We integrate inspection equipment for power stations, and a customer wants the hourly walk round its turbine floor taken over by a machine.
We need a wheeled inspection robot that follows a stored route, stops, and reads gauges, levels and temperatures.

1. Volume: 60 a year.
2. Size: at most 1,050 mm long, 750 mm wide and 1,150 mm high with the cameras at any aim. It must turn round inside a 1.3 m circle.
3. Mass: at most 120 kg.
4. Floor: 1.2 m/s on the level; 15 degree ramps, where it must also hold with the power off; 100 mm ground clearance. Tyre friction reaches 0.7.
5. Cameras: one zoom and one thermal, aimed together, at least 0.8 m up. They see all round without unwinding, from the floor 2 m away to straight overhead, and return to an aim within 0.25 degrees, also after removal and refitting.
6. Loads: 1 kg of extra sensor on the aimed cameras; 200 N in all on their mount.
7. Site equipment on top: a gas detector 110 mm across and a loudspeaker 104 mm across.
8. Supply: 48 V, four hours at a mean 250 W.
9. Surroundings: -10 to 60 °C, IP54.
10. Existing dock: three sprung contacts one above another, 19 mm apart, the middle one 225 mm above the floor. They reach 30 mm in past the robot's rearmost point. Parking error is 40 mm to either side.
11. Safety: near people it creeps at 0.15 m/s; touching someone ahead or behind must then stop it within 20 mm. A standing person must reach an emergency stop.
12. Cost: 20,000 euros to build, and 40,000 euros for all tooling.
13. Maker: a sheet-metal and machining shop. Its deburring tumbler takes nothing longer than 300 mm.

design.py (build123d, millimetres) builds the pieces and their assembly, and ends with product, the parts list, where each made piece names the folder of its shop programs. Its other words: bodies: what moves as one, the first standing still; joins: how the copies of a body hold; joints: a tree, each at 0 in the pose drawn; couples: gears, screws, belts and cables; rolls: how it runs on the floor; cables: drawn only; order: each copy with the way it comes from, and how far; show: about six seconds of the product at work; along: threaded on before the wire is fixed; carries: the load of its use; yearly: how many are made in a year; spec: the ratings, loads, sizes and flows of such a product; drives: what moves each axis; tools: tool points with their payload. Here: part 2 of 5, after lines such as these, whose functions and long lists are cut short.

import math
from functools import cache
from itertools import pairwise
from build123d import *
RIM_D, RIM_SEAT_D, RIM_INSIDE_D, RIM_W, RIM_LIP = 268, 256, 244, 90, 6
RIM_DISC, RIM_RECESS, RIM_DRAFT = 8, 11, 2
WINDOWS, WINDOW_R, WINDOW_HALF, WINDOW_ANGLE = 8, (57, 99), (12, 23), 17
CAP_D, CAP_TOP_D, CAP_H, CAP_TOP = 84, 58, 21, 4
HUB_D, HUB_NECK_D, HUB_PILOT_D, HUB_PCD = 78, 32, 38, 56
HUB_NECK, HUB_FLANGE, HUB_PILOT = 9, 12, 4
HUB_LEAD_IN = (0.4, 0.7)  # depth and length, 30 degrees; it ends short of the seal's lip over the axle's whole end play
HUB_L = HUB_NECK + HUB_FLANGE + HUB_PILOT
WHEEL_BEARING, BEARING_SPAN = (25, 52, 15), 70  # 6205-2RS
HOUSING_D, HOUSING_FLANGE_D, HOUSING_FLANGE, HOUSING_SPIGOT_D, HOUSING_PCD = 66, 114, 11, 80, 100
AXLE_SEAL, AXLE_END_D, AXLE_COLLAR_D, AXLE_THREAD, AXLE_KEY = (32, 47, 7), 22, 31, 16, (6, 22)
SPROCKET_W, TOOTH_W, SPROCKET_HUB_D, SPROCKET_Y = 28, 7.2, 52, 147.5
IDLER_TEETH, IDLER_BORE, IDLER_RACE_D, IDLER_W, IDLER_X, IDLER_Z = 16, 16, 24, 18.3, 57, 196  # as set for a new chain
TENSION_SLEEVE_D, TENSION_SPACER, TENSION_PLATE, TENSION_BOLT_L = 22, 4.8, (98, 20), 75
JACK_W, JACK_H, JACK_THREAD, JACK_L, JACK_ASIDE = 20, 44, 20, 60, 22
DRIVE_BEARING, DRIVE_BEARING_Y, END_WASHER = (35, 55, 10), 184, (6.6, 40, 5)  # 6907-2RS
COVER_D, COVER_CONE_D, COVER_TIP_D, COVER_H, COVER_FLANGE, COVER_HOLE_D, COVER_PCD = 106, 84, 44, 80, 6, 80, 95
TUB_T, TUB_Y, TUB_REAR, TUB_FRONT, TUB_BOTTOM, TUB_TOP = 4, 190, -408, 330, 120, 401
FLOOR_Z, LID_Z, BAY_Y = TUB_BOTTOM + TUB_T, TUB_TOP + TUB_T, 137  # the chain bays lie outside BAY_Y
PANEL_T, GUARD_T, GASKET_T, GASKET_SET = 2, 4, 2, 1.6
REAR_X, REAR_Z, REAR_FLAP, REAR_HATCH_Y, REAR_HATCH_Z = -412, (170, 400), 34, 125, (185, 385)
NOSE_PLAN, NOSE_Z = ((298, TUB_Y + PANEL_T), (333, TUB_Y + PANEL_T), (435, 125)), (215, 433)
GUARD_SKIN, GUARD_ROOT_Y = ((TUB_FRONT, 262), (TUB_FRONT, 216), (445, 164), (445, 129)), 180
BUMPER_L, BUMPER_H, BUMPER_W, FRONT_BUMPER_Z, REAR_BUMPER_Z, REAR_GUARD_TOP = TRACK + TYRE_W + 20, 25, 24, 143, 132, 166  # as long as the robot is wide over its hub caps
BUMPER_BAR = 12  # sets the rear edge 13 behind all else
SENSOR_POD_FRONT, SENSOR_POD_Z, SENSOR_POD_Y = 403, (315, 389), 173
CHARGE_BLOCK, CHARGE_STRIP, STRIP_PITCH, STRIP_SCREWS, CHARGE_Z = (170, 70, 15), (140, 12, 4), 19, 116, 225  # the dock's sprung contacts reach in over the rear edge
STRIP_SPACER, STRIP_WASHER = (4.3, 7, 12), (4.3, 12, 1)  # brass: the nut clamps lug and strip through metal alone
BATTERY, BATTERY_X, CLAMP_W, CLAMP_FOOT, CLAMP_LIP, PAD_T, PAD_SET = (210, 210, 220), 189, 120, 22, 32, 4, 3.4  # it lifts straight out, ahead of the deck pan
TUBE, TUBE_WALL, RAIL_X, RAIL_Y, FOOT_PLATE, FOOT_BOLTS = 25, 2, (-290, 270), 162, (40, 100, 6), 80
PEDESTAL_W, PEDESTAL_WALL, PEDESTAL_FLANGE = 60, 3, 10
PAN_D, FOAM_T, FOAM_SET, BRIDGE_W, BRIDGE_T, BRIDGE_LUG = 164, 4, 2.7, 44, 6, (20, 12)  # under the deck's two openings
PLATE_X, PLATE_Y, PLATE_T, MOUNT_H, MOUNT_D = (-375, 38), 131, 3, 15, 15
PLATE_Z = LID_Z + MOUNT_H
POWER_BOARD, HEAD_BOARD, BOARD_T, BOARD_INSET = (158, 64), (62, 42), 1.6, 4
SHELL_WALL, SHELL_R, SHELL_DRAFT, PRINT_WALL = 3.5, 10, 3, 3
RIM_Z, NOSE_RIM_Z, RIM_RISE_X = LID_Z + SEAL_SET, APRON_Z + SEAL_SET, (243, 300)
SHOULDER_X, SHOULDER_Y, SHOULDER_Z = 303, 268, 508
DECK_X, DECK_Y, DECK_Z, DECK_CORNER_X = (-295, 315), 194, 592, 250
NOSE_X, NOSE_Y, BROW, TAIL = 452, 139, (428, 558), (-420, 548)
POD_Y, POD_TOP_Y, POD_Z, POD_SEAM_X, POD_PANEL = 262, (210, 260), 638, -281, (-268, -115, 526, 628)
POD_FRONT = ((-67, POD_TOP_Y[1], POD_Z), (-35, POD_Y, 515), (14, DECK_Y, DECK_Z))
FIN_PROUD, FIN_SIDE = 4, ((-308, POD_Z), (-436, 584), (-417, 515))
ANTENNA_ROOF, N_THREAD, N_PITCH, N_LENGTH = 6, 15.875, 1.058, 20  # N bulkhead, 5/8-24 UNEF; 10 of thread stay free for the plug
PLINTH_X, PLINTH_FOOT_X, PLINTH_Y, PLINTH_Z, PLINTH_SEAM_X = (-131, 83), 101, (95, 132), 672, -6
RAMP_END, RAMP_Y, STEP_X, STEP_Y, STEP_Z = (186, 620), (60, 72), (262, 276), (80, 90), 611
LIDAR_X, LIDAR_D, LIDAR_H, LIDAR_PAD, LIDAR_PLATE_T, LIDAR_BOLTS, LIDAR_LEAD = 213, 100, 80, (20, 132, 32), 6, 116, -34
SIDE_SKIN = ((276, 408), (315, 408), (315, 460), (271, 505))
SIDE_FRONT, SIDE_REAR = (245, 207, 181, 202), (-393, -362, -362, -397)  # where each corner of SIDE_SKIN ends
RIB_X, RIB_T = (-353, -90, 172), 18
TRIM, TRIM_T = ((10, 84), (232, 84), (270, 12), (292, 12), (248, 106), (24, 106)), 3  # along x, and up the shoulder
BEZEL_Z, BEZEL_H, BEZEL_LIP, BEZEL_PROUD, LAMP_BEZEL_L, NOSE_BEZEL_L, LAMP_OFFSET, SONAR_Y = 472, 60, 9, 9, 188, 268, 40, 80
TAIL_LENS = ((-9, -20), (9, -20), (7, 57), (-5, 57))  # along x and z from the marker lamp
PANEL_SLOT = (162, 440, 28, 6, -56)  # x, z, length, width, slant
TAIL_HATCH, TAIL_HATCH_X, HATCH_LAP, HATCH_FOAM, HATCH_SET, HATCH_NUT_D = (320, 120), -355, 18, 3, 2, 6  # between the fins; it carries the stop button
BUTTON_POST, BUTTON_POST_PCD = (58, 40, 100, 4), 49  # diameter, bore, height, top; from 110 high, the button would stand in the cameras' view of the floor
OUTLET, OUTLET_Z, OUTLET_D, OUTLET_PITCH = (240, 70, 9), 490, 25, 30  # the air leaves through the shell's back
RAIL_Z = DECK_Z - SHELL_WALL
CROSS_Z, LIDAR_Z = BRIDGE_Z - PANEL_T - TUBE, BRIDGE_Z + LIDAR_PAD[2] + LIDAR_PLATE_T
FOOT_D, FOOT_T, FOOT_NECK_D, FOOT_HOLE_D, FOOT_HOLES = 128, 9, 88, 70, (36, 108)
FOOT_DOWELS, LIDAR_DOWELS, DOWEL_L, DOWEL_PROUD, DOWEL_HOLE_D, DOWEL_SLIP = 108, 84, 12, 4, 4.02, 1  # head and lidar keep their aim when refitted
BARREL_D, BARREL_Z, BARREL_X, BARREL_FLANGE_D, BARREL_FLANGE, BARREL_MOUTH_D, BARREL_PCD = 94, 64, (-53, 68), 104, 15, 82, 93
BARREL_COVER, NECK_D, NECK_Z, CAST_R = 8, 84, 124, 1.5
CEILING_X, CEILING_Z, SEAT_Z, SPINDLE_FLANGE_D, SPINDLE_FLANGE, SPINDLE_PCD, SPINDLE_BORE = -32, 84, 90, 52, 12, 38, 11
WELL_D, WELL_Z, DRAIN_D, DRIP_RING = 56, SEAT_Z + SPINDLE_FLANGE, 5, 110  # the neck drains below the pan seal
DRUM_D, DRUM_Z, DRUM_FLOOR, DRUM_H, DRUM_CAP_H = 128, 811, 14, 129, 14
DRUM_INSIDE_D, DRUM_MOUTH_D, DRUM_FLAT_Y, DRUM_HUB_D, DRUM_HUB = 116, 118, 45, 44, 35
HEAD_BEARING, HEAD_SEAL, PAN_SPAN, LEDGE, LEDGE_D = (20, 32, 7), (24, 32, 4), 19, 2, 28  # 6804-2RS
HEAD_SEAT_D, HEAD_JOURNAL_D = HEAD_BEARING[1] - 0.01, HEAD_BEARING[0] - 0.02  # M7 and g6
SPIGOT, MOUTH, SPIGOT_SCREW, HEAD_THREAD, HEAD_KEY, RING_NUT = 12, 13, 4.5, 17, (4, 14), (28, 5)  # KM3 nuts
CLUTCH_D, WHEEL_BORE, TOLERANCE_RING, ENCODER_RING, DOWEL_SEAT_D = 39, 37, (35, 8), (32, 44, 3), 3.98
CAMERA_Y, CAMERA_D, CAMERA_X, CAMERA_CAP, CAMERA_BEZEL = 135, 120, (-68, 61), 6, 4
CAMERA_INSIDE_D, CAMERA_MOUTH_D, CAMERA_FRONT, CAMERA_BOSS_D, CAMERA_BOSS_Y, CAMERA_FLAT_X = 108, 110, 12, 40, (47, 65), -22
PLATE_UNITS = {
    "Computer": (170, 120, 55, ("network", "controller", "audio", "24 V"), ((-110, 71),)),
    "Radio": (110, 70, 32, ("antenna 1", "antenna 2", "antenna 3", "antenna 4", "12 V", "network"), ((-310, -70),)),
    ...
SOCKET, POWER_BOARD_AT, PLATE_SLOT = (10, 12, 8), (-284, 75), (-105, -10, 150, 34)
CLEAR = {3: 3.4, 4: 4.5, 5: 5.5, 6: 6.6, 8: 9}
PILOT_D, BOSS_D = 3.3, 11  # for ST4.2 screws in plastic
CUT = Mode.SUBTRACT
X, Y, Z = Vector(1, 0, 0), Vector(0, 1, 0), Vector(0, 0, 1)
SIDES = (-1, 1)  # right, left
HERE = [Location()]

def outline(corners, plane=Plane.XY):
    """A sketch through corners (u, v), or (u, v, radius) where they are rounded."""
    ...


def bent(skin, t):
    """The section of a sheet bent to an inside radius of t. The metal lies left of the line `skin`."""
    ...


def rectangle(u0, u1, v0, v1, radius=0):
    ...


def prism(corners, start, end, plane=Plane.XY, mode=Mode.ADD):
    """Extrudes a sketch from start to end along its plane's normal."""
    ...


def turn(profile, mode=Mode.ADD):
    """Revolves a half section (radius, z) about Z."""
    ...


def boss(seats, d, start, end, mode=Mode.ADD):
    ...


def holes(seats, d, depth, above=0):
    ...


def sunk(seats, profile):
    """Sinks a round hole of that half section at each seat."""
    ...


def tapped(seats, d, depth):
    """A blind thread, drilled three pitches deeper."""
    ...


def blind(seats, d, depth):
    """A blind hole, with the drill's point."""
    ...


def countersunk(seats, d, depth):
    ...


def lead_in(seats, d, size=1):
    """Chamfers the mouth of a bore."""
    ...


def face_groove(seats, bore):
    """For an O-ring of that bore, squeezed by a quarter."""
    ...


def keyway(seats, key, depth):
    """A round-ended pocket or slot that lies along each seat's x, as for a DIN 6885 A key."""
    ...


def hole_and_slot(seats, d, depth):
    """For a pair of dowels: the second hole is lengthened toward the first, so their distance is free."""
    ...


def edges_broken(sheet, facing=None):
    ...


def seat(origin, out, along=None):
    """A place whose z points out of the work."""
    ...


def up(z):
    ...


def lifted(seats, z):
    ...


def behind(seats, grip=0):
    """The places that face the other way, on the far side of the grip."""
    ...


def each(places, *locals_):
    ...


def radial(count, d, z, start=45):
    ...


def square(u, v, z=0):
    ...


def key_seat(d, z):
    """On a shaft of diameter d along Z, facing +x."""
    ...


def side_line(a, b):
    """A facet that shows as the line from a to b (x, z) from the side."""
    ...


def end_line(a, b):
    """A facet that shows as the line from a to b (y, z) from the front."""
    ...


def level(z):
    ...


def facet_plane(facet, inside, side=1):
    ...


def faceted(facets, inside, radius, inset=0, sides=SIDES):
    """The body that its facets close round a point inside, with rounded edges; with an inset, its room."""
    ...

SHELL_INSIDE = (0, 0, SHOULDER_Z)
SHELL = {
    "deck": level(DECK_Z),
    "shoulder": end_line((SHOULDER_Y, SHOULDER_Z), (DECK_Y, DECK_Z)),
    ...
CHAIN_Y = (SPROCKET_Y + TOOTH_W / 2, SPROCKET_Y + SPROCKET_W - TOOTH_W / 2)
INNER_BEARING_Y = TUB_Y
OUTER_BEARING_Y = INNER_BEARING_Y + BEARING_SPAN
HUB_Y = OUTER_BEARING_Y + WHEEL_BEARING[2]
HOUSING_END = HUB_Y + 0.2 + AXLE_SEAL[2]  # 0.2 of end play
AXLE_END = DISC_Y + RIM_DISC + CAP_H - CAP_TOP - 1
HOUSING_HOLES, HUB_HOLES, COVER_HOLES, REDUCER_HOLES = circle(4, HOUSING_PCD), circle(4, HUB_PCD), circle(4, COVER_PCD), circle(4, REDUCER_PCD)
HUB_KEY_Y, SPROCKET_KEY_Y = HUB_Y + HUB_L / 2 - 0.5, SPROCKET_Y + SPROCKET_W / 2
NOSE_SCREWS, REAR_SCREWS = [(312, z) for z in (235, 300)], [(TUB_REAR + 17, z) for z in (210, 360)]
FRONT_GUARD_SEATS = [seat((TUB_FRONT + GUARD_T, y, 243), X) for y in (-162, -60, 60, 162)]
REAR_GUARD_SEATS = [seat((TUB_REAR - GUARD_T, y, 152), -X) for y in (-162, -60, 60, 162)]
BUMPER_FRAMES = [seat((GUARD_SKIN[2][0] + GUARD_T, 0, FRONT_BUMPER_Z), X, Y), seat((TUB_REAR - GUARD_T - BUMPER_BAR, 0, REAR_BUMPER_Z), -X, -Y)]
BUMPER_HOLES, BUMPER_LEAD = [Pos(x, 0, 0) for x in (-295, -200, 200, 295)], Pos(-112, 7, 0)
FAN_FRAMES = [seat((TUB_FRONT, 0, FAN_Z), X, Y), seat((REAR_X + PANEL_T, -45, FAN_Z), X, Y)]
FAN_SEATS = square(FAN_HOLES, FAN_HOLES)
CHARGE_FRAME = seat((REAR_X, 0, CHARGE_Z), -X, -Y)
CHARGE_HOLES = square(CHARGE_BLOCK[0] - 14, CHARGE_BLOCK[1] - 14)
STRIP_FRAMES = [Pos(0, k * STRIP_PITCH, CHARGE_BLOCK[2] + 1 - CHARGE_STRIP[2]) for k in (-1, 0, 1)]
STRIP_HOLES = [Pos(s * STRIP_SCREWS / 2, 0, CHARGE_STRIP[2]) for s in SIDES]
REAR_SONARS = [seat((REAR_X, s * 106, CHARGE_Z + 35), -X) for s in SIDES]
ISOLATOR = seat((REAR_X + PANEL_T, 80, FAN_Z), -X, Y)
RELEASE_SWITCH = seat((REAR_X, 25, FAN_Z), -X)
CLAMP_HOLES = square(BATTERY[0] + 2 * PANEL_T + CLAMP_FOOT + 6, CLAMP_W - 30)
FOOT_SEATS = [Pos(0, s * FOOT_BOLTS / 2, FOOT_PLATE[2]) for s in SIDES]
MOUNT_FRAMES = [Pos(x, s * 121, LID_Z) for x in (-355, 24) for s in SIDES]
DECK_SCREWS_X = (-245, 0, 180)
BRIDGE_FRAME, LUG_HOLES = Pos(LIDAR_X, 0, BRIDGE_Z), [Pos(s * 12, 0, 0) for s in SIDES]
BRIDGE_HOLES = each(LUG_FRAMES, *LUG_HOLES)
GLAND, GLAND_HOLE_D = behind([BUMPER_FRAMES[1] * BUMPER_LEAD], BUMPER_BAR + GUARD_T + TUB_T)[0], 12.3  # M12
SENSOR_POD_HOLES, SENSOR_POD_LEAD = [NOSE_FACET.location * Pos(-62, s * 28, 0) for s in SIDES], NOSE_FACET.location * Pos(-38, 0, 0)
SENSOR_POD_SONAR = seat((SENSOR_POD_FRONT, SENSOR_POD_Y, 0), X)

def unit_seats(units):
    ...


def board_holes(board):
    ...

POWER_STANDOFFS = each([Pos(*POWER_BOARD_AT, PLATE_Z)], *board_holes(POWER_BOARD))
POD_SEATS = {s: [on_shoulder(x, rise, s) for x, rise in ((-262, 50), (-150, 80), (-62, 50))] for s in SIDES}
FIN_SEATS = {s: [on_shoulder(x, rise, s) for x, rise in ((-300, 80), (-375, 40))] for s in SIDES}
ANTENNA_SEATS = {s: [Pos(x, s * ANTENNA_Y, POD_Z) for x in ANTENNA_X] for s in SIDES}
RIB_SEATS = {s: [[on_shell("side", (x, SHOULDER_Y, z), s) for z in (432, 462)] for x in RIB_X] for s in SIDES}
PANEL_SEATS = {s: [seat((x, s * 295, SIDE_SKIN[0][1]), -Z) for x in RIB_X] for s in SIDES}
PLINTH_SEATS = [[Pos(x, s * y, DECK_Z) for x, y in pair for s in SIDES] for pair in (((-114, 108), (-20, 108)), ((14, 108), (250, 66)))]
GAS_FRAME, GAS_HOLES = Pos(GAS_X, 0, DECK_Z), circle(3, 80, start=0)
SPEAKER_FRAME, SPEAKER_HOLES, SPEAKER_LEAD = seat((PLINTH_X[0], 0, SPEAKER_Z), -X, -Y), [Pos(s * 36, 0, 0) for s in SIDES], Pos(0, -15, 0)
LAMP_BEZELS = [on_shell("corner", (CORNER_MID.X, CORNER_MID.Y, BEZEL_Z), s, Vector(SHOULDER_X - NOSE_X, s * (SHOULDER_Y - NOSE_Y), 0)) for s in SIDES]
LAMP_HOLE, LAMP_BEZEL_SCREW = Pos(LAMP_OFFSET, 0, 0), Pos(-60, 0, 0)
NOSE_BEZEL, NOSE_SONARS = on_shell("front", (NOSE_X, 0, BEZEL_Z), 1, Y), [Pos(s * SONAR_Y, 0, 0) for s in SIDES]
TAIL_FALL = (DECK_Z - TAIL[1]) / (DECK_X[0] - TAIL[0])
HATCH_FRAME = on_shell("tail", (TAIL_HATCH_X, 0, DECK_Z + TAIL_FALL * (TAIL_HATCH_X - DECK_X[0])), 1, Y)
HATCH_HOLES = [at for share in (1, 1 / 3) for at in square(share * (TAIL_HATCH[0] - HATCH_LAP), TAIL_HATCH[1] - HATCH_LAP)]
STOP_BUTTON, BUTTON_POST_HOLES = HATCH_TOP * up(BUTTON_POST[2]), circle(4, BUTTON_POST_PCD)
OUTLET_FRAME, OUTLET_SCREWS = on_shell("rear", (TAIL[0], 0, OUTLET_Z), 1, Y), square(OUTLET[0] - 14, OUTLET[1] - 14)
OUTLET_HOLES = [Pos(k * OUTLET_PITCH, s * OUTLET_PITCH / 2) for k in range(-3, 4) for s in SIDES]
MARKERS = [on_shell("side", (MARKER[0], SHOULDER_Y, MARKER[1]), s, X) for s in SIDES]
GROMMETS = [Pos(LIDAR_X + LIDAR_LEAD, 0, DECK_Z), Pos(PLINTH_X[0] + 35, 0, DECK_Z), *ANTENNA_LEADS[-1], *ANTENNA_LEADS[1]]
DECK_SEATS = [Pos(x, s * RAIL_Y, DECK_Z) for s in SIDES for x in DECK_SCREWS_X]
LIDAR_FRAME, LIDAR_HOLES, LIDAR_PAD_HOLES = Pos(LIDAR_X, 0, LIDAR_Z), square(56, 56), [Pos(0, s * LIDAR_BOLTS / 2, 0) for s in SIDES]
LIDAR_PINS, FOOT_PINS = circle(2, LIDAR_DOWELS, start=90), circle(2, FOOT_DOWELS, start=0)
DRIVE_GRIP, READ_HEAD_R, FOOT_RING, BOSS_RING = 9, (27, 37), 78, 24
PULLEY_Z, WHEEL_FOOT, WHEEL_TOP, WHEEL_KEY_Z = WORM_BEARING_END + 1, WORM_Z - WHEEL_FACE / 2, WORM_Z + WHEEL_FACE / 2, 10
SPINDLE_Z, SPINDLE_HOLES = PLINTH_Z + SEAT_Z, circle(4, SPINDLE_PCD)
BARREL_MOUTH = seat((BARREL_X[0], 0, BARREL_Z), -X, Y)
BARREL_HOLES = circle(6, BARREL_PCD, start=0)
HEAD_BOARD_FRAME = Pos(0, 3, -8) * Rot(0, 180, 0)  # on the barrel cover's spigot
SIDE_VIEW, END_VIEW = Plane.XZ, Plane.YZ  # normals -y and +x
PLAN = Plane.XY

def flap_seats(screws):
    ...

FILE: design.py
@cache
def make_sensor_pod():
    """Fills a corner of the nose and aims an ultrasonic sensor ahead."""
    (tail, side), corner, (_, inner) = NOSE_PLAN
    half = (SENSOR_POD_Z[1] - SENSOR_POD_Z[0]) / 2
    with BuildPart() as part:
        prism([(tail, inner), (tail, side + PRINT_WALL), (SENSOR_POD_FRONT, side + PRINT_WALL, 3), (SENSOR_POD_FRONT, inner)], -half, half)
        prism([*NOSE_PLAN, (tail, inner)], -half, half, mode=CUT)
        prism(rectangle(corner[0] + 19, SENSOR_POD_FRONT - PRINT_WALL, inner, side - PRINT_WALL), -19, 19, mode=CUT)
        holes([SENSOR_POD_SONAR], 18.4, PRINT_WALL)
        holes(behind(SENSOR_POD_HOLES), PILOT_D, 13)
    return part.part


def rear_cover_blank():
    side = TUB_Y + PANEL_T
    with BuildPart() as part:
        prism(bent(((REAR_X + REAR_FLAP, side), (REAR_X, side), (REAR_X, -side), (REAR_X + REAR_FLAP, -side)), PANEL_T), *REAR_Z)
        holes(flap_seats(REAR_SCREWS), CLEAR[5], PANEL_T)
        for k in range(-3, 4):  # the fan's grille
            half = round(math.sqrt(37**2 - (10 * k) ** 2))
            prism(rectangle(-half, half, 10 * k - 3, 10 * k + 3, 3), -PANEL_T, 0, Plane(FAN_FRAMES[1]), CUT)
        holes(each(FAN_FRAMES[1:], *FAN_SEATS) + each([CHARGE_FRAME], *CHARGE_HOLES), CLEAR[4], PANEL_T)
        prism(rectangle(-STRIP_SCREWS / 2 - 10, STRIP_SCREWS / 2 + 10, -STRIP_PITCH - 10, STRIP_PITCH + 10, 4), -PANEL_T, 0, Plane(CHARGE_FRAME), CUT)
        holes(REAR_SONARS, 18.4, PANEL_T)
        holes([ISOLATOR * up(PANEL_T), RELEASE_SWITCH], 22.4, PANEL_T)
    return part.part


@cache
def make_rear_cover():
    return edges_broken(rear_cover_blank())


@cache
def make_rear_gasket():
    with BuildPart() as part:
        prism(rectangle(-REAR_HATCH_Y - 12, REAR_HATCH_Y + 12, REAR_HATCH_Z[0] - 12, REAR_HATCH_Z[1] + 12, 15), 0, 3)
        prism(rectangle(-REAR_HATCH_Y, REAR_HATCH_Y, *REAR_HATCH_Z, 8), 0, 3, mode=CUT)
    return part.part


def front_guard_blank():
    top, knee, edge, _ = GUARD_SKIN
    way = Vector(edge[0] - knee[0], 0, edge[1] - knee[1])
    slope, length, half = Plane(origin=(knee[0], 0, knee[1]), x_dir=way, z_dir=way.cross(Y)), way.length, BUMPER_L / 2
    with BuildPart() as part:
        prism(bent(GUARD_SKIN, GUARD_T), -half, half, SIDE_VIEW)
        for s in SIDES:  # it widens from the tub to the bumper
            prism([(-80, s * GUARD_ROOT_Y), (25, s * GUARD_ROOT_Y), (length - 18, s * half), (length - 18, s * (half + 10)), (-80, s * (half + 10))], -20, 80, slope, CUT)
            prism(rectangle(42, 78, s * 150 - 8, s * 150 + 8, 8), -5, 10, slope, CUT)
        holes(FRONT_GUARD_SEATS, CLEAR[6], GUARD_T)
        holes(each(BUMPER_FRAMES[:1], *BUMPER_HOLES), CLEAR[5], GUARD_T)
        holes(each(BUMPER_FRAMES[:1], BUMPER_LEAD), 7, GUARD_T)
    return part.part


@cache
def make_front_guard():
    return edges_broken(front_guard_blank())


def rear_guard_blank():
    bottom = REAR_BUMPER_Z - BUMPER_H / 2 - 2
    half = [(BUMPER_L / 2, bottom, 4), (BUMPER_L / 2, bottom + BUMPER_H + 4, 4), (TUB_Y, REAR_GUARD_TOP, 8)]
    with BuildPart() as part:
        prism(half + [(-y, z, r) for y, z, r in half[::-1]], TUB_REAR - GUARD_T, TUB_REAR, END_VIEW)
        holes(REAR_GUARD_SEATS, CLEAR[6], GUARD_T)
        holes(behind(each(BUMPER_FRAMES[1:], *BUMPER_HOLES), BUMPER_BAR + GUARD_T), CLEAR[5], GUARD_T)
        holes([GLAND], 22, TUB_T + GUARD_T)  # clears the gland's nut
    return part.part


@cache
def make_rear_guard():
    return edges_broken(rear_guard_blank())


@cache
def make_bumper_bar():
    with BuildPart() as part:
        Box(BUMPER_L, BUMPER_H, BUMPER_BAR, align=(Align.CENTER, Align.CENTER, Align.MAX))
        holes([*BUMPER_HOLES, BUMPER_LEAD], CLEAR[5], BUMPER_BAR)
    return part.part


@cache
def make_charging_block():
    length, width, height = CHARGE_BLOCK
    with BuildPart() as part:
        prism(rectangle(-length / 2, length / 2, -width / 2, width / 2, 6), 0, height)
        for at in STRIP_FRAMES:
            half = CHARGE_STRIP[0] / 2 + 0.2, CHARGE_STRIP[1] / 2 + 0.2
            prism(rectangle(-half[0], half[0], -half[1], half[1], half[1]), 0, height, Plane(at), CUT)
        holes(each(STRIP_FRAMES, *STRIP_HOLES), STRIP_SPACER[1] + 0.2, height + 1)
        sunk(behind(CHARGE_HOLES), [(0, 0), (PILOT_D / 2, 0), (PILOT_D / 2, -11.5), (0, -12.5)])
    return part.part


@cache
def make_charging_strip():
    with BuildPart() as part:
        with BuildSketch():
            SlotOverall(*CHARGE_STRIP[:2])
        extrude(amount=CHARGE_STRIP[2])
        countersunk(STRIP_HOLES, 4, CHARGE_STRIP[2])
    return part.part


CLAMP_X = BATTERY[0] / 2 + 1
CLAMP_TOP = PANEL_T + 2 * PAD_SET + BATTERY[2]


@cache
def make_battery_tray():
    side, end = BATTERY[1] / 2 + 2 + PANEL_T, CLAMP_X + PANEL_T + CLAMP_FOOT
    with BuildPart() as part:
        prism(bent(((-side, 30), (-side, 0), (side, 0), (side, 30)), PANEL_T), -end, end, END_VIEW)
        holes(lifted(CLAMP_HOLES, PANEL_T), CLEAR[6], PANEL_T)
    return part.part


@cache
def make_battery_clamp():
    skin = (CLAMP_X - CLAMP_LIP, CLAMP_TOP), (CLAMP_X, CLAMP_TOP), (CLAMP_X, PANEL_T), (CLAMP_X + PANEL_T + CLAMP_FOOT, PANEL_T)
    with BuildPart() as part:
        prism(bent(skin, PANEL_T), -CLAMP_W / 2, CLAMP_W / 2, SIDE_VIEW)
        holes(lifted(CLAMP_HOLES[2:], 2 * PANEL_T), CLEAR[6], PANEL_T)
    return part.part


@cache
def make_battery_pad():
    with BuildPart() as part:
        prism(rectangle(CLAMP_X - CLAMP_LIP, CLAMP_X - 4, -CLAMP_W / 2, CLAMP_W / 2, 4), 0, PAD_T)
    return part.part


@cache
def make_electronics_plate():
    x, y, length, width = PLATE_SLOT
    with BuildPart() as part:
        prism(rectangle(*PLATE_X, -PLATE_Y, PLATE_Y, 8), PLATE_Z, PLATE_Z + PLATE_T)
        prism(rectangle(x - length / 2, x + length / 2, y - width / 2, y + width / 2, 10), PLATE_Z, PLATE_Z + PLATE_T, mode=CUT)
        holes(unit_seats(PLATE_UNITS) + lifted(MOUNT_FRAMES, MOUNT_H + PLATE_T), CLEAR[4], PLATE_T)
        holes(POWER_STANDOFFS, 4.2, 0, PLATE_T)
    return part.part


def tube(width, wall, length):
    with BuildSketch() as section:
        RectangleRounded(width, width, 1)
        RectangleRounded(width - 2 * wall, width - 2 * wall, 0.3, mode=CUT)
    extrude(section.sketch, length)


POST_L, RAIL_L, CROSS_L = RAIL_Z - TUBE - LID_Z - FOOT_PLATE[2], RAIL_X[1] - RAIL_X[0], 2 * RAIL_Y - TUBE
PEDESTAL_L = PLINTH_Z - PEDESTAL_FLANGE - CROSS_Z
RIVET_NUT_D = 7
RAIL_HOLES = [seat((TUBE / 2, 0, x - RAIL_X[0]), X) for x in DECK_SCREWS_X]


@cache
def make_frame_foot():
    with BuildPart() as part:
        prism(rectangle(-FOOT_PLATE[0] / 2, FOOT_PLATE[0] / 2, -FOOT_PLATE[1] / 2, FOOT_PLATE[1] / 2, 6), 0, FOOT_PLATE[2])
        holes(FOOT_SEATS, 7.5, FOOT_PLATE[2])
        holes([up(FOOT_PLATE[2])], 8, FOOT_PLATE[2])  # vents the post
    return part.part


@cache
def make_frame_post():
    with BuildPart() as part:
        tube(TUBE, TUBE_WALL, POST_L)
    return part.part


@cache
def make_frame_rail():
    with BuildPart() as part:
        tube(TUBE, TUBE_WALL, RAIL_L)
        holes(RAIL_HOLES, RIVET_NUT_D, TUBE_WALL)
    return part.part


CROSS_VENT = seat((-TUBE / 2, 0, 40), -X)


@cache
def make_frame_cross():
    with BuildPart() as part:
        tube(TUBE, TUBE_WALL, CROSS_L)
        holes([CROSS_VENT], 4, TUBE_WALL)
    return part.part


@cache
def make_pedestal_tube():
    with BuildPart() as part:
        tube(PEDESTAL_W, PEDESTAL_WALL, PEDESTAL_L)
    return part.part


@cache
def make_pedestal_flange():
    with BuildPart() as part:
        with BuildSketch():
            Circle(FOOT_D / 2)
            Circle(22.4 / 2, mode=CUT)  # for the head's socket
        extrude(amount=PEDESTAL_FLANGE)
        holes(square(*FOOT_HOLES, PEDESTAL_FLANGE), 6, PEDESTAL_FLANGE)  # M6
        holes(FOOT_PINS, DOWEL_SEAT_D, 0, PEDESTAL_FLANGE)
    return part.part


PEDESTAL_HOLE_D = FOOT_D + 4


@cache
def make_deck_pan():  # shuts the deck's opening round the pedestal
    with BuildPart() as part:
        with BuildSketch():
            Circle(PAN_D / 2)
            RectangleRounded(PEDESTAL_W + 0.1, PEDESTAL_W + 0.1, 1, mode=CUT)
        extrude(amount=-PANEL_T)
    return part.part


@cache
def make_deck_gasket():
    with BuildPart() as part:
        with BuildSketch():
            Circle(PAN_D / 2 - 4)
            Circle(PEDESTAL_HOLE_D / 2 + 2, mode=CUT)
        extrude(amount=FOAM_T)
    return part.part


@cache
def make_bridge_lug():
    with BuildPart() as part:
        Box(BRIDGE_W, *BRIDGE_LUG, align=(Align.CENTER, Align.CENTER, Align.MAX))
        holes(LUG_HOLES, 5, BRIDGE_LUG[1])  # M5
    return part.part


@cache
def make_lidar_bridge():  # comes off to let the battery out
    with BuildPart() as part:
        prism(rectangle(-BRIDGE_W / 2, BRIDGE_W / 2, 3 - CROSS_L / 2, CROSS_L / 2 - 3, 3), -BRIDGE_T, 0)
        countersunk(BRIDGE_HOLES, 5, BRIDGE_T)
    return part.part


def round_pad(margin, x=0):
    return rectangle(x - LIDAR_PAD[0] / 2 - margin, x + LIDAR_PAD[0] / 2 + margin, -LIDAR_PAD[1] / 2 - margin, LIDAR_PAD[1] / 2 + margin, margin + 3)


@cache
def make_lidar_gasket():
    with BuildPart() as part:
        prism(round_pad(11), 0, FOAM_T)
        prism(round_pad(3), 0, FOAM_T, mode=CUT)
    return part.part


@cache
def make_lidar_pad():
    with BuildPart() as part:
        Box(*LIDAR_PAD, align=(Align.CENTER, Align.CENTER, Align.MAX))
        tapped(LIDAR_PAD_HOLES, 6, 12)
        blind(LIDAR_PINS, DOWEL_SEAT_D, DOWEL_L)
    return part.part


def lidar_plate_blank():
    with BuildPart() as part:
        with BuildSketch():
            Circle(LIDAR_D / 2 + 2)
            RectangleRounded(36, LIDAR_PAD[1], 8)
            with Locations(*LIDAR_HOLES):
                Circle(CLEAR[4] / 2, mode=CUT)
            with Locations(*LIDAR_PAD_HOLES):
                Circle(CLEAR[6] / 2, mode=CUT)
            with Locations((LIDAR_LEAD, 0)):
                Circle(9, mode=CUT)
        extrude(amount=-LIDAR_PLATE_T)
    return part.part


@cache
def make_lidar_plate():
    with BuildPart() as part:
        add(lidar_plate_blank())
        hole_and_slot(LIDAR_PINS, DOWEL_HOLE_D, LIDAR_PLATE_T)
    return part.part


def bare_board(size):
    with BuildPart() as part:
        prism(rectangle(-size[0] / 2, size[0] / 2, -size[1] / 2, size[1] / 2, 3), 0, BOARD_T)
        holes(lifted(board_holes(size), BOARD_T), 3.2, BOARD_T)
    return part.part


@cache
def make_distribution_board():
    return bare_board(POWER_BOARD)


@cache
def make_head_controller():
    return bare_board(HEAD_BOARD)


# ================================================================ running gear
def housing_profile():
    """Outside and bore of the bearing housing, from its spigot; z = 0 is the flange's face on the wall."""
    spigot, flange, body, end = HOUSING_SPIGOT_D / 2, HOUSING_FLANGE_D / 2, HOUSING_D / 2, HOUSING_END - TUB_Y
    bore, seal, shoulder = WHEEL_BEARING[1] / 2, AXLE_SEAL[1] / 2, end - AXLE_SEAL[2]
    outside = [(spigot - 1, -TUB_T - 1), (spigot, -TUB_T), (spigot, 0), (flange - 0.5, 0), (flange, 0.5), (flange, HOUSING_FLANGE - 0.5),
               (flange - 0.5, HOUSING_FLANGE), (body, HOUSING_FLANGE, 4), (body, end - 1), (body - 1, end)]
    inside = [(seal + 0.5, end), (seal, end - 1), (seal, shoulder), (bore, shoulder), (bore, -TUB_T), (bore + 0.5, -TUB_T - 1)]
    return outside, inside


HOUSING_GROOVE = (55, -2.15, 0)  # DIN 472 52 x 2: diameter, from, to


@cache
def make_bearing_housing():
    with BuildPart() as part:
        turn(sum(housing_profile(), []))
        boss(HERE, *HOUSING_GROOVE, CUT)
        holes(lifted(HOUSING_HOLES, HOUSING_FLANGE), CLEAR[6], HOUSING_FLANGE)
    return part.part


AXLE_SEAT_D = WHEEL_BEARING[0] + 0.01  # k6
AXLE_KEYS = [key_seat(AXLE_END_D, y - SPROCKET_Y) for y in (SPROCKET_KEY_Y, HUB_KEY_Y)]
AXLE_L, AXLE_THREAD_Z = AXLE_END - SPROCKET_Y, HUB_Y + HUB_L - 1 - SPROCKET_Y


def axle_profile():
    """From the sprocket's end (z = 0) to the thread."""
    end, journal, collar, thread = (AXLE_END_D - 0.02) / 2, AXLE_SEAT_D / 2, AXLE_COLLAR_D / 2, AXLE_THREAD / 2
    inner, outer, hub = (y - SPROCKET_Y for y in (INNER_BEARING_Y + WHEEL_BEARING[2], OUTER_BEARING_Y, HUB_Y - 0.5))
    return [(end - 1, 0), (end, 1), (end, SPROCKET_W), (journal - 0.5, SPROCKET_W), (journal, SPROCKET_W + 1), (journal, inner), (collar, inner),
            (collar, outer), (journal, outer), (journal, hub - 1), (journal - 0.5, hub), (end, hub), (end, AXLE_THREAD_Z - 0.5), (end - 0.5, AXLE_THREAD_Z),
            (thread, AXLE_THREAD_Z), (thread, AXLE_L - 1.2), (thread - 1.2, AXLE_L)]


AXLE_RELIEF = (13.7, AXLE_THREAD_Z, AXLE_THREAD_Z + 3)


def groove(d, start, end):
    turn(rectangle(d / 2, d / 2 + 20, start, end), CUT)


@cache
def make_axle():
    with BuildPart() as part:
        turn([(0, 0), *axle_profile(), (0, AXLE_L)])
        groove(*AXLE_RELIEF)
        keyway(AXLE_KEYS, AXLE_KEY, 3.5)
        tapped([up(AXLE_L)], 5, 10)
    return part.part


def hub_profile():
    neck, flange, pilot, bore, face = HUB_NECK_D / 2, HUB_D / 2, (HUB_PILOT_D - 0.04) / 2, AXLE_END_D / 2, HUB_NECK + HUB_FLANGE
    outside = [(neck - HUB_LEAD_IN[0], 0), (neck, HUB_LEAD_IN[1]), (neck, HUB_NECK), (flange - 0.5, HUB_NECK), (flange, HUB_NECK + 0.5), (flange, face - 0.5),
               (flange - 0.5, face), (pilot, face), (pilot, HUB_L - 0.7), (pilot - 0.7, HUB_L)]
    return outside, [(bore + 0.5, HUB_L), (bore, HUB_L - 0.5), (bore, 0.7), (bore + 0.7, 0)]


def hub_keyway(bore, key, depth, start, end):
    prism(rectangle(0, bore / 2 + depth, -key[0] / 2, key[0] / 2), start, end, mode=CUT)


@cache
def make_hub():
    with BuildPart() as part:
        turn(sum(hub_profile(), []))
        hub_keyway(AXLE_END_D, AXLE_KEY, 2.8, 0, HUB_L)
        holes(lifted(HUB_HOLES, HUB_NECK + HUB_FLANGE), 8, HUB_FLANGE)  # M8
    return part.part


RIM_FACE = RIM_DISC + RIM_RECESS
RIM_BACK = RIM_FACE - RIM_W
RIM_BACK_R = RIM_INSIDE_D / 2 - 1.5 - RIM_BACK * math.tan(math.radians(RIM_DRAFT))
RIM_WINDOW = [(WINDOW_R[0], -WINDOW_HALF[0], 4), (WINDOW_R[1] - 2, -WINDOW_HALF[1], 4), (WINDOW_R[1] + 1, 0, 90), (WINDOW_R[1] - 2, WINDOW_HALF[1], 4), (WINDOW_R[0], WINDOW_HALF[0], 4)]


def rim_windows(start, end):
    """The cast windows: true to size on the disc's face, and opening 3 degrees toward its back."""
    middle, flare = sum(WINDOW_R) / 2, math.tan(math.radians(3)) / 17

    def section(z):
        grown = 1 + flare * (RIM_DISC - z)
        return outline([(middle + (u - middle) * grown, v * grown, r * grown) for u, v, r in RIM_WINDOW], PLAN.offset(z)).outer_wire()

    window = Solid.make_loft([section(start), section(end)], ruled=True)
    return [window.rotate(Axis.Z, 360 * k / WINDOWS) for k in range(WINDOWS)]


@cache
def make_rim():
    """z = 0 is the face that lies on the hub."""
    lip, bed, bore = RIM_D / 2, RIM_SEAT_D / 2, HUB_PILOT_D / 2
    with BuildPart() as part:
        turn([(bore + 0.7, 0), (RIM_INSIDE_D / 2 - 1.5, 0, 5), (RIM_BACK_R, RIM_BACK), (bed - 1, RIM_BACK), (bed, RIM_BACK + 2), (bed, RIM_FACE - RIM_LIP),
              (lip, RIM_FACE - RIM_LIP), (lip, RIM_FACE, 2), (RIM_INSIDE_D / 2 + 1, RIM_FACE), (RIM_INSIDE_D / 2 - 3, RIM_DISC, 3), (bore, RIM_DISC), (bore, 0.7)])
        add(rim_windows(-1, RIM_DISC + 1), mode=CUT)
        holes(lifted(HUB_HOLES, RIM_DISC), CLEAR[8], RIM_DISC)
    return part.part


def cap_profile():
    base, top, under = CAP_D / 2, CAP_TOP_D / 2, CAP_H - CAP_TOP
    return [(base, 0), (base, 4), (top, CAP_H, 3), (0, CAP_H)], [(0, under), (top - 1, under), (base - 2.5, 3), (base - 2.5, 0)]


@cache
def make_hub_cap():
    with BuildPart() as part:
        turn(sum(cap_profile(), []))
        countersunk([up(CAP_H)], 5, CAP_TOP)
    return part.part


def cover_profile():
    flange, cone, tip, spigot = COVER_D / 2, COVER_CONE_D / 2, COVER_TIP_D / 2, COVER_HOLE_D / 2
    end, bore = DRIVE_BEARING_Y - 1 - TUB_Y, DRIVE_BEARING[1] / 2
    outside = [(spigot - 0.5, end), (spigot, end + 0.5), (spigot, 0), (flange, 0), (flange, COVER_FLANGE - 1), (flange - 1, COVER_FLANGE), (cone, COVER_FLANGE),
               (cone, 24), (tip, COVER_H - 22), (tip, COVER_H, 5), (0, COVER_H)]
    return outside, [(0, COVER_H - 28), (tip, COVER_H - 28), (bore, 24), (bore, end + 1), (bore + 1, end)]


@cache
def make_drive_cover():
    """Closes the hole through which the double sprocket goes in, and carries its outer bearing, on which it centres itself before it is screwed tight."""
    with BuildPart() as part:
        turn(sum(cover_profile(), []))
        holes(lifted(COVER_HOLES, COVER_FLANGE), CLEAR[4], COVER_FLANGE)
    return part.part


def sleeve_profile(bore, d, length, ease):
    return [(d / 2 - ease, 0), (d / 2, ease), (d / 2, length - ease), (d / 2 - ease, length)], [(bore / 2, length), (bore / 2, 0)]


def tension_profile():
    """z = 0 is the chain's plane. With the idler and its spacer it is 0.15 short of the bay, and the bolt draws the walls onto it."""
    body, journal, far, end = TENSION_SLEEVE_D / 2, (IDLER_BORE - 0.02) / 2, BAY_Y - CHAIN_Y[1], IDLER_W / 2 + TENSION_SPACER - 1
    return [(body - 0.5, far), (body, far + 0.5), (body, -IDLER_W / 2), (journal, -IDLER_W / 2), (journal, end - 0.5), (journal - 0.5, end)], [(4.25, end), (4.25, far)]


TENSION_SPACER_PROFILE = sleeve_profile(IDLER_BORE + 0.5, TENSION_SLEEVE_D, TENSION_SPACER, 0.3)


@cache
def make_tension_sleeve():
    with BuildPart() as part:
        turn(sum(tension_profile(), []))
    return part.part


@cache
def make_tension_spacer():
    with BuildPart() as part:
        turn(sum(TENSION_SPACER_PROFILE, []))
    return part.part


@cache
def make_jack_block():  # its screw, turned from under the belly, lifts the idler's sleeve and bears the chain's push
    with BuildPart() as part:
        Box(JACK_W, JACK_W, JACK_H, align=(Align.CENTER, Align.CENTER, Align.MIN))
        holes([up(JACK_H)], 8, JACK_H)  # M8
        blind(behind(HERE), CLEAR[8], JACK_H - JACK_THREAD)
    return part.part


@cache
def make_tension_plate():  # keeps the slot shut at every setting
    with BuildPart() as part:
        with BuildSketch():
            SlotOverall(*TENSION_PLATE)
            RectangleRounded(8.8, 8.8, 0.5, mode=CUT)  # DIN 603 M8 neck
        extrude(amount=PANEL_T)
    return part.part


# ================================================================ shell
@cache
def shell_skin(inset=0):
    return faceted(SHELL.values(), SHELL_INSIDE, SHELL_R, inset)

def shell_holes():
    """Each size of hole that is drilled in the shell, with its seats."""
    fixings = [at for s in SIDES for at in POD_SEATS[s] + FIN_SEATS[s] + sum(RIB_SEATS[s], [])]
    return {
        CLEAR[4]: fixings + sum(PLINTH_SEATS, []) + each([GAS_FRAME], *GAS_HOLES) + each(LAMP_BEZELS, LAMP_BEZEL_SCREW) + each([OUTLET_FRAME], *OUTLET_SCREWS),
        HATCH_NUT_D: each([HATCH_FRAME], *HATCH_HOLES),
        7: DECK_SEATS,
        10.2: MARKERS,
        16: [GAS_FRAME, *GROMMETS],
        18.5: each([NOSE_BEZEL], *NOSE_SONARS),
        22.5: each(LAMP_BEZELS, LAMP_HOLE),
        OUTLET_D: each([OUTLET_FRAME], *OUTLET_HOLES),
    }


def hatch_outline(inset=0):
    u, v = (side / 2 - inset for side in TAIL_HATCH)
    return rectangle(-u, u, -v, v, 8)


LIDAR_SLOT = round_pad(3, LIDAR_X)
HATCH_HALF = ((TAIL_HATCH[1] / 2 - HATCH_LAP) / math.hypot(1, TAIL_FALL), TAIL_HATCH[0] / 2 - HATCH_LAP)  # of its opening, seen from above
HATCH_OPENING = rectangle(TAIL_HATCH_X - HATCH_HALF[0], TAIL_HATCH_X + HATCH_HALF[0], -HATCH_HALF[1], HATCH_HALF[1], 6)


@cache
def make_shell():
    with BuildPart() as part:
        add(shell_skin())
        add(shell_skin(SHELL_WALL), mode=CUT)
        prism([(-500, 300), (500, 300), (500, NOSE_RIM_Z), (RIM_RISE_X[1], NOSE_RIM_Z), (RIM_RISE_X[0], RIM_Z), (-500, RIM_Z)], -300, 300, SIDE_VIEW, CUT)
        holes([up(DECK_Z)], PEDESTAL_HOLE_D, SHELL_WALL + 1, 1)
        prism(LIDAR_SLOT, RAIL_Z - 1, DECK_Z + 1, mode=CUT)
        prism(HATCH_OPENING, TAIL[1] - 10, DECK_Z, mode=CUT)
        for d, seats in shell_holes().items():
            holes(seats, d, SHELL_WALL + 0.5, 0.5)
    return part.part


def tail_hatch_blank():
    with BuildPart() as part:
        prism(hatch_outline(), 0, PANEL_T)
        holes(HATCH_HOLES, CLEAR[4], 0, PANEL_T)
        holes(HERE, 22.4, 0, PANEL_T)  # for the stop button's lead
        holes(BUTTON_POST_HOLES, CLEAR[4], 0, PANEL_T)
    return part.part


@cache
def make_tail_hatch():  # under it lie the fuses, the radio and the sockets of all the shell's leads
    return edges_broken(tail_hatch_blank())


@cache
def make_button_post():  # lifts the stop button toward a standing person's hand; a box spanner reaches its nut through the bore
    d, bore, height, top = BUTTON_POST
    with BuildPart() as part:
        turn([(bore / 2, 0), (d / 2, 0), (d / 2, height, 2), (11.2, height), (11.2, height - top), (bore / 2, height - top)])
        tapped(behind(BUTTON_POST_HOLES), 4, 8)
    return part.part


@cache
def make_hatch_gasket():
    with BuildPart() as part:
        prism(hatch_outline(), 0, HATCH_FOAM)
        prism(hatch_outline(HATCH_LAP), 0, HATCH_FOAM, mode=CUT)
        holes(HATCH_HOLES, HATCH_NUT_D + 1, 0, HATCH_FOAM)
    return part.part


POD_INSIDE = (-200, 240, 600)
POD_FACETS = (level(POD_Z), level(SHOULDER_Z - 40), end_line((POD_TOP_Y[0], POD_Z), (DECK_Y - 4, DECK_Z)))


def pod_shell(facets, inside, seats, keep):
    """A hollow fairing on the left shoulder, cut off at the seam, with a boss over each screw."""
    skin, room = (faceted(facets, inside, PRINT_WALL, inset, (1,)) for inset in (0, PRINT_WALL))
    boss(seats, BOSS_D, -1, 70)
    add(skin, mode=Mode.INTERSECT)
    add(skin.cut(room))
    add(shell_skin(), mode=CUT)
    split(bisect_by=END_VIEW.offset(POD_SEAM_X + (0.3 if keep == Keep.TOP else -0.3)), keep=keep)
    holes(behind(seats), PILOT_D, 13)


def pod(side):
    with BuildPart() as part:
        boss(ANTENNA_SEATS[1], 64, -ANTENNA_ROOF, 1)
        pod_shell((*POD_FACETS, end_line((POD_Y, POD_FRONT[1][2]), (POD_TOP_Y[1], POD_Z)), POD_FRONT, side_line((POD_SEAM_X - 20, 0), (POD_SEAM_X - 20, 1))), POD_INSIDE, POD_SEATS[1], Keep.TOP)
        flank = Plane(origin=(0, POD_Y, POD_FRONT[1][2]), x_dir=X, z_dir=(0, POD_FRONT[1][2] - POD_Z, POD_TOP_Y[1] - POD_Y))
        prism(rectangle(*POD_PANEL[:2], *(z - POD_FRONT[1][2] for z in POD_PANEL[2:]), 3), -1, 1, flank, CUT)
        holes(ANTENNA_SEATS[1], 16.2, ANTENNA_ROOF)  # N bulkhead
        if side < 0:
            mirror(about=Plane.XZ, mode=Mode.REPLACE)
    return part.part


def fin(side):
    flank = end_line((POD_Y + FIN_PROUD, POD_FRONT[1][2]), (POD_TOP_Y[1] + FIN_PROUD, POD_Z))
    ends = side_line(*FIN_SIDE[:2]), side_line(*FIN_SIDE[1:]), side_line((POD_SEAM_X + 20, 0), (POD_SEAM_X + 20, 1))
    with BuildPart() as part:
        pod_shell((*POD_FACETS, flank, *ends), (-320, 240, 600), FIN_SEATS[1], Keep.BOTTOM)
        if side < 0:
            mirror(about=Plane.XZ, mode=Mode.REPLACE)
    return part.part


@cache
def make_pod_left():
    return pod(1)


@cache
def make_pod_right():
    return pod(-1)


@cache
def make_fin_left():
    return fin(1)


@cache
def make_fin_right():
    return fin(-1)


@cache
def plinth_skin(inset=0):
    """The block under the head, the ramp ahead of it and the step under the lidar."""
    floor, root = level(DECK_Z - 20), side_line((40, 0), (40, 1))
    block = (floor, level(PLINTH_Z), end_line((PLINTH_Y[0], PLINTH_Z), (PLINTH_Y[1], DECK_Z)),
             side_line((PLINTH_X[0], DECK_Z), (PLINTH_X[0], PLINTH_Z)), side_line((PLINTH_X[1], PLINTH_Z), (PLINTH_FOOT_X, DECK_Z)))
    ramp = (floor, root, level(PLINTH_Z - 1), side_line((PLINTH_X[1], PLINTH_Z - 2), RAMP_END), side_line(RAMP_END, (RAMP_END[0], DECK_Z)), end_line((RAMP_Y[0], PLINTH_Z), (RAMP_Y[1], DECK_Z)))
    step = (floor, root, level(STEP_Z), side_line((STEP_X[0], STEP_Z), (STEP_X[1], DECK_Z)), end_line((STEP_Y[0], STEP_Z), (STEP_Y[1], DECK_Z)))
    block, ramp, step = (faceted(facets, (60, 0, DECK_Z + 5), PRINT_WALL, inset) for facets in (block, ramp, step))
    well = Solid.make_cylinder(LIDAR_D / 2 + 4 + inset, 200, Plane((LIDAR_X, 0, DECK_Z - 50)))
    return block.fuse(ramp.cut(well), step).clean()


def plinth(seats, keep):
    boss(seats, BOSS_D, -1, 90)
    add(plinth_skin(), mode=Mode.INTERSECT)
    add(plinth_skin().cut(plinth_skin(PRINT_WALL)))
    split(bisect_by=PLAN.offset(DECK_Z), keep=Keep.TOP)
    split(bisect_by=END_VIEW.offset(PLINTH_SEAM_X + (0.4 if keep == Keep.TOP else -0.4)), keep=keep)
    holes([up(PLINTH_Z)], FOOT_D + 2, 10)
    holes(behind(seats), PILOT_D, 13)


@cache
def make_plinth_rear():
    with BuildPart() as part:
        plinth(PLINTH_SEATS[0], Keep.BOTTOM)
        holes(each([SPEAKER_FRAME], *SPEAKER_HOLES), CLEAR[4], PRINT_WALL)
        holes([SPEAKER_FRAME * SPEAKER_LEAD], 12, PRINT_WALL)
    return part.part


@cache
def make_plinth_front():
    with BuildPart() as part:
        plinth(PLINTH_SEATS[1], Keep.TOP)
        prism(LIDAR_SLOT, STEP_Z - PRINT_WALL, STEP_Z, mode=CUT)
        holes([Pos(LIDAR_X + LIDAR_LEAD, 0, STEP_Z)], 16, PRINT_WALL)
    return part.part


def side_panel_blank(side):
    """The panel over the wheels: a return, a skirt and a slope, each cut off on a slant."""
    (y0, z0), (y1, _), (_, z2), (y3, z3) = SIDE_SKIN
    way = Vector(0, y3 - y1, z3 - z2)
    slope, bend = Plane(origin=(0, y1, z2), x_dir=X, z_dir=X.cross(way)), 2 * PANEL_T + 1
    with BuildPart() as part:
        prism(bent(SIDE_SKIN, PANEL_T), min(SIDE_REAR), max(SIDE_FRONT), END_VIEW)
        for (x0, x1, x2, x3), far in ((SIDE_FRONT, 300), (SIDE_REAR, -450)):
            prism([(x0, y0), (x1, y1 - bend), (x1, y1 + 1), (far, y1 + 1), (far, y0)], z0 - 1, z0 + bend, mode=CUT)
            prism([(x1, z0), (x1, z0 + bend), (x2, z2 - bend), (x2, z2 + 1), (far, z2 + 1), (far, z0)], -y1 - 1, bend - y1, SIDE_VIEW, CUT)
            prism([(x2, 0), (x2, bend), (x3, way.length), (far, way.length), (far, 0)], -bend, bend, slope, CUT)
        holes(PANEL_SEATS[1], CLEAR[4], PANEL_T)
        x, z, length, width, slant = PANEL_SLOT
        keyway([seat((x, y1, z), Y, X) * Rot(0, 0, -slant)], (width, length), PANEL_T)
        if side < 0:
            mirror(about=Plane.XZ, mode=Mode.REPLACE)
    return part.part


@cache
def make_side_panel_left():
    return edges_broken(side_panel_blank(1), Y)  # its inner edges lie against the end caps and the shell


@cache
def make_side_panel_right():
    return edges_broken(side_panel_blank(-1), -Y)


def rib(k, start, end):
    """A block that fills the side panel's section against the shell, with the pilot holes of the k-th rib."""
    top, knee, heel, toe = bent(SIDE_SKIN, PANEL_T)[len(SIDE_SKIN):]
    prism([top, knee, heel, (SHOULDER_Y - 5, toe[1]), (SHOULDER_Y - 5, top[1])], start, end, END_VIEW)
    split(bisect_by=facet_plane(SHELL["side"], SHELL_INSIDE), keep=Keep.TOP)
    holes(behind(RIB_SEATS[1][k]), PILOT_D, 13)
    holes([PANEL_SEATS[1][k]], PILOT_D, 15)


def end_cap(k, ends, side):
    """The red facet that closes one end of a side panel."""
    inner = RIB_X[k] + (RIB_T / 2 if k == 0 else -RIB_T / 2)
    with BuildPart() as part:
        rib(k, *sorted((inner, ends[0] + (-20 if k == 0 else 20))))
        split(bisect_by=facet_plane([(x, *corner) for x, corner in zip(ends, SIDE_SKIN)][1:], (RIB_X[1], *SIDE_SKIN[2])), keep=Keep.BOTTOM)
        if side < 0:
            mirror(about=Plane.XZ, mode=Mode.REPLACE)
    return part.part


@cache
def make_front_cap_left():
    return end_cap(2, SIDE_FRONT, 1)


@cache
def make_front_cap_right():
    return end_cap(2, SIDE_FRONT, -1)


@cache
def make_tail_cap_left():
    return end_cap(0, SIDE_REAR, 1)


@cache
def make_tail_cap_right():
    return end_cap(0, SIDE_REAR, -1)


@cache
def make_panel_rib():
    with BuildPart() as part:
        rib(1, RIB_X[1] - RIB_T / 2, RIB_X[1] + RIB_T / 2)
    return part.part


@cache
def make_trim():
    with BuildPart() as part:
        prism([(*corner, 2) for corner in TRIM], -TRIM_T / 2, TRIM_T / 2)
    return part.part


@cache
def make_tail_lens():
    with BuildPart() as part:
        prism([(*corner, 2) for corner in TAIL_LENS], -TRIM_T / 2, TRIM_T / 2)
        holes([up(TRIM_T / 2)], 10.2, TRIM_T)
    return part.part


def bezel(length):
    """A band with a proud lip above and below."""
    half = [(BEZEL_H / 2, 0), (BEZEL_H / 2, BEZEL_PROUD, 3), (BEZEL_H / 2 - BEZEL_LIP, BEZEL_PROUD, 2), (BEZEL_H / 2 - BEZEL_LIP - 2, PRINT_WALL)]
    prism(half + [(-c[0], *c[1:]) for c in half[::-1]], -length / 2, length / 2, END_VIEW)


@cache
def make_lamp_bezel():
    with BuildPart() as part:
        bezel(LAMP_BEZEL_L)
        holes([LAMP_BEZEL_SCREW], CLEAR[4], 0, PRINT_WALL)
        holes([LAMP_HOLE], 22.4, 0, PRINT_WALL)
    return part.part


@cache
def make_nose_bezel():
    with BuildPart() as part:
        bezel(NOSE_BEZEL_L)
        holes(NOSE_SONARS, 18.4, 0, PRINT_WALL)
    return part.part


# ================================================================ head
def softened(room):
    """A cast room with the foundry's radius on its edges."""
    return room.solid().fillet(CAST_R, room.edges())


@cache
def barrel_room():
    """The cast room in the head's base: the lying barrel, with a flat ceiling under the neck."""
    room = Solid.make_cylinder(BARREL_MOUTH_D / 2 - 1.5, BARREL_X[1] - BARREL_X[0] + 34, Plane(origin=(BARREL_X[0] - 40, 0, BARREL_Z), z_dir=X))
    return softened(room.cut(Solid.make_box(200, 200, 50, Plane((CEILING_X, -100, CEILING_Z)))))


@cache
def head_base_skin():
    with BuildPart() as part:
        boss([BARREL_MOUTH], BARREL_D, BARREL_X[0] - BARREL_X[1], 0)
        fillet(part.edges().filter_by(GeomType.CIRCLE).sort_by(Axis.X)[-1], 5)
        boss([BARREL_MOUTH], BARREL_FLANGE_D, -BARREL_FLANGE, 0)
        turn([(0, 0), (FOOT_D / 2, 0), (FOOT_D / 2, FOOT_T, 2), (FOOT_NECK_D / 2, FOOT_T, 2), (FOOT_NECK_D / 2, BARREL_Z - 8), (NECK_D / 2, BARREL_Z - 6), (NECK_D / 2, NECK_Z), (0, NECK_Z)])
        flange = part.edges().filter_by_position(Axis.X, BARREL_X[0] + BARREL_FLANGE - 0.1, BARREL_X[0] + BARREL_FLANGE + 0.1)
        fillet(flange.filter_by(lambda e: e.geom_type == GeomType.LINE or e.radius < BARREL_FLANGE_D / 2 - 1) + part.edges().filter_by(GeomType.BSPLINE), 0.8)
    return part.part


DRAINS, DRAIN_L = radial(2, NECK_D, WELL_Z + DRAIN_D / 2 - 0.1, 90), (NECK_D - WELL_D) / 2 + 0.5


@cache
def make_head_base():
    with BuildPart() as part:
        add(head_base_skin())
        add(barrel_room(), mode=CUT)
        holes(HERE, FOOT_HOLE_D, 0, BARREL_Z)
        holes([BARREL_MOUTH], BARREL_MOUTH_D, 10)
        holes([up(NECK_Z)], SPINDLE_FLANGE_D, NECK_Z - SEAT_Z)
        lead_in([BARREL_MOUTH], BARREL_MOUTH_D)
        holes([up(NECK_Z)], WELL_D, NECK_Z - WELL_Z)
        holes(DRAINS, DRAIN_D, DRAIN_L)
        lead_in([up(WELL_Z)], SPINDLE_FLANGE_D)
        holes([up(SEAT_Z)], 12, SEAT_Z - CEILING_Z)
        holes(lifted(SPINDLE_HOLES, SEAT_Z), CLEAR[4], SEAT_Z - CEILING_Z)
        holes(square(*FOOT_HOLES, FOOT_T), CLEAR[6], FOOT_T)
        face_groove(behind(HERE), FOOT_RING)
        hole_and_slot(behind(FOOT_PINS), DOWEL_HOLE_D, DOWEL_PROUD + 2)
        tapped(each([BARREL_MOUTH], *BARREL_HOLES), 4, 9.5)
    return part.part


def cover_outside(d, height, edge, mouth, spigot):
    """A cover's outside from its spigot's end to its middle; z = 0 lies on the housing."""
    fit = (mouth - 0.1) / 2
    return [(fit - 0.4, -spigot), (fit, 1 - spigot), (fit, 0), (d / 2, 0), (d / 2, height, edge), (0, height)]


def ring_groove(mouth, spigot):
    """For a 2 mm O-ring, squeezed by a fifth: diameter, from, to."""
    return mouth - 3.2, 1.8 - spigot, 4.5 - spigot


BARREL_COVER_OUTSIDE = cover_outside(BARREL_FLANGE_D, BARREL_COVER, 1.5, BARREL_MOUTH_D, 8)
DRUM_CAP_OUTSIDE = cover_outside(DRUM_D, DRUM_CAP_H, 12, DRUM_MOUTH_D, SPIGOT)
CAMERA_CAP_OUTSIDE = cover_outside(CAMERA_D, CAMERA_CAP, 4, CAMERA_MOUTH_D, SPIGOT)


def cap_inside(mouth, height):
    return [(0, height - 4), (mouth / 2 - 10, height - 4), (mouth / 2 - 10, -SPIGOT)]


def cap_screws(d):
    return radial(4, d, -SPIGOT_SCREW)


@cache
def make_barrel_cover():
    with BuildPart() as part:
        turn([(0, -8), *BARREL_COVER_OUTSIDE])
        groove(*ring_groove(BARREL_MOUTH_D, 8))
        holes(lifted(BARREL_HOLES, BARREL_COVER), CLEAR[4], BARREL_COVER)
        tapped(each([HEAD_BOARD_FRAME], *board_holes(HEAD_BOARD)), 3, 7)
    return part.part


def spigot_cap(outside, mouth, height):
    with BuildPart() as part:
        turn(outside + cap_inside(mouth, height))
        groove(*ring_groove(mouth, SPIGOT))
        tapped(cap_screws(mouth), 3, 6)
    return part.part


@cache
def make_drum_cap():
    return spigot_cap(DRUM_CAP_OUTSIDE, DRUM_MOUTH_D, DRUM_CAP_H)


@cache
def make_camera_cap():
    return spigot_cap(CAMERA_CAP_OUTSIDE, CAMERA_MOUTH_D, CAMERA_CAP)


LOWER_BEARING_Z = -LEDGE - HEAD_BEARING[2] - PAN_SPAN  # on the drum
SPINDLE_SHOULDER, SPINDLE_THREAD_Z = DRUM_Z + LOWER_BEARING_Z - SPINDLE_Z, DRUM_Z + WHEEL_TOP - 1.5 - SPINDLE_Z
SPINDLE_L = SPINDLE_THREAD_Z + RING_NUT[1] + 2
SPINDLE_RELIEF = (15.4, SPINDLE_THREAD_Z, SPINDLE_THREAD_Z + 2)
SPINDLE_GROOVE, SPINDLE_TAP = (SPINDLE_FLANGE_D - 3.2, 6.8, 9.5), 7.5  # for a 2 mm O-ring; the threads are blind
SPINDLE_KEY = key_seat(HEAD_BEARING[0], DRUM_Z + WHEEL_KEY_Z - SPINDLE_Z)


def spindle_profile():
    flange, seal, journal, thread = (SPINDLE_FLANGE_D - 0.04) / 2, HEAD_SEAL[0] / 2, HEAD_JOURNAL_D / 2, HEAD_THREAD / 2
    return [(flange - 0.7, 0), (flange, 0.7), (flange, SPINDLE_FLANGE - 0.4), (flange - 0.4, SPINDLE_FLANGE), (seal, SPINDLE_FLANGE, 1), (seal, SPINDLE_SHOULDER - 1.5),
            (seal - 0.5, SPINDLE_SHOULDER), (journal, SPINDLE_SHOULDER), (journal, SPINDLE_THREAD_Z - 0.5), (journal - 0.5, SPINDLE_THREAD_Z),
            (thread, SPINDLE_THREAD_Z), (thread, SPINDLE_L - 0.7), (thread - 0.7, SPINDLE_L)]


@cache
def make_pan_spindle():
    with BuildPart() as part:
        turn([(SPINDLE_BORE / 2, 0), *spindle_profile(), (SPINDLE_BORE / 2, SPINDLE_L)])
        groove(*SPINDLE_RELIEF)
        groove(*SPINDLE_GROOVE)
        keyway([SPINDLE_KEY], HEAD_KEY, 2.5)
        tapped(behind(SPINDLE_HOLES), 4, SPINDLE_TAP)
    return part.part
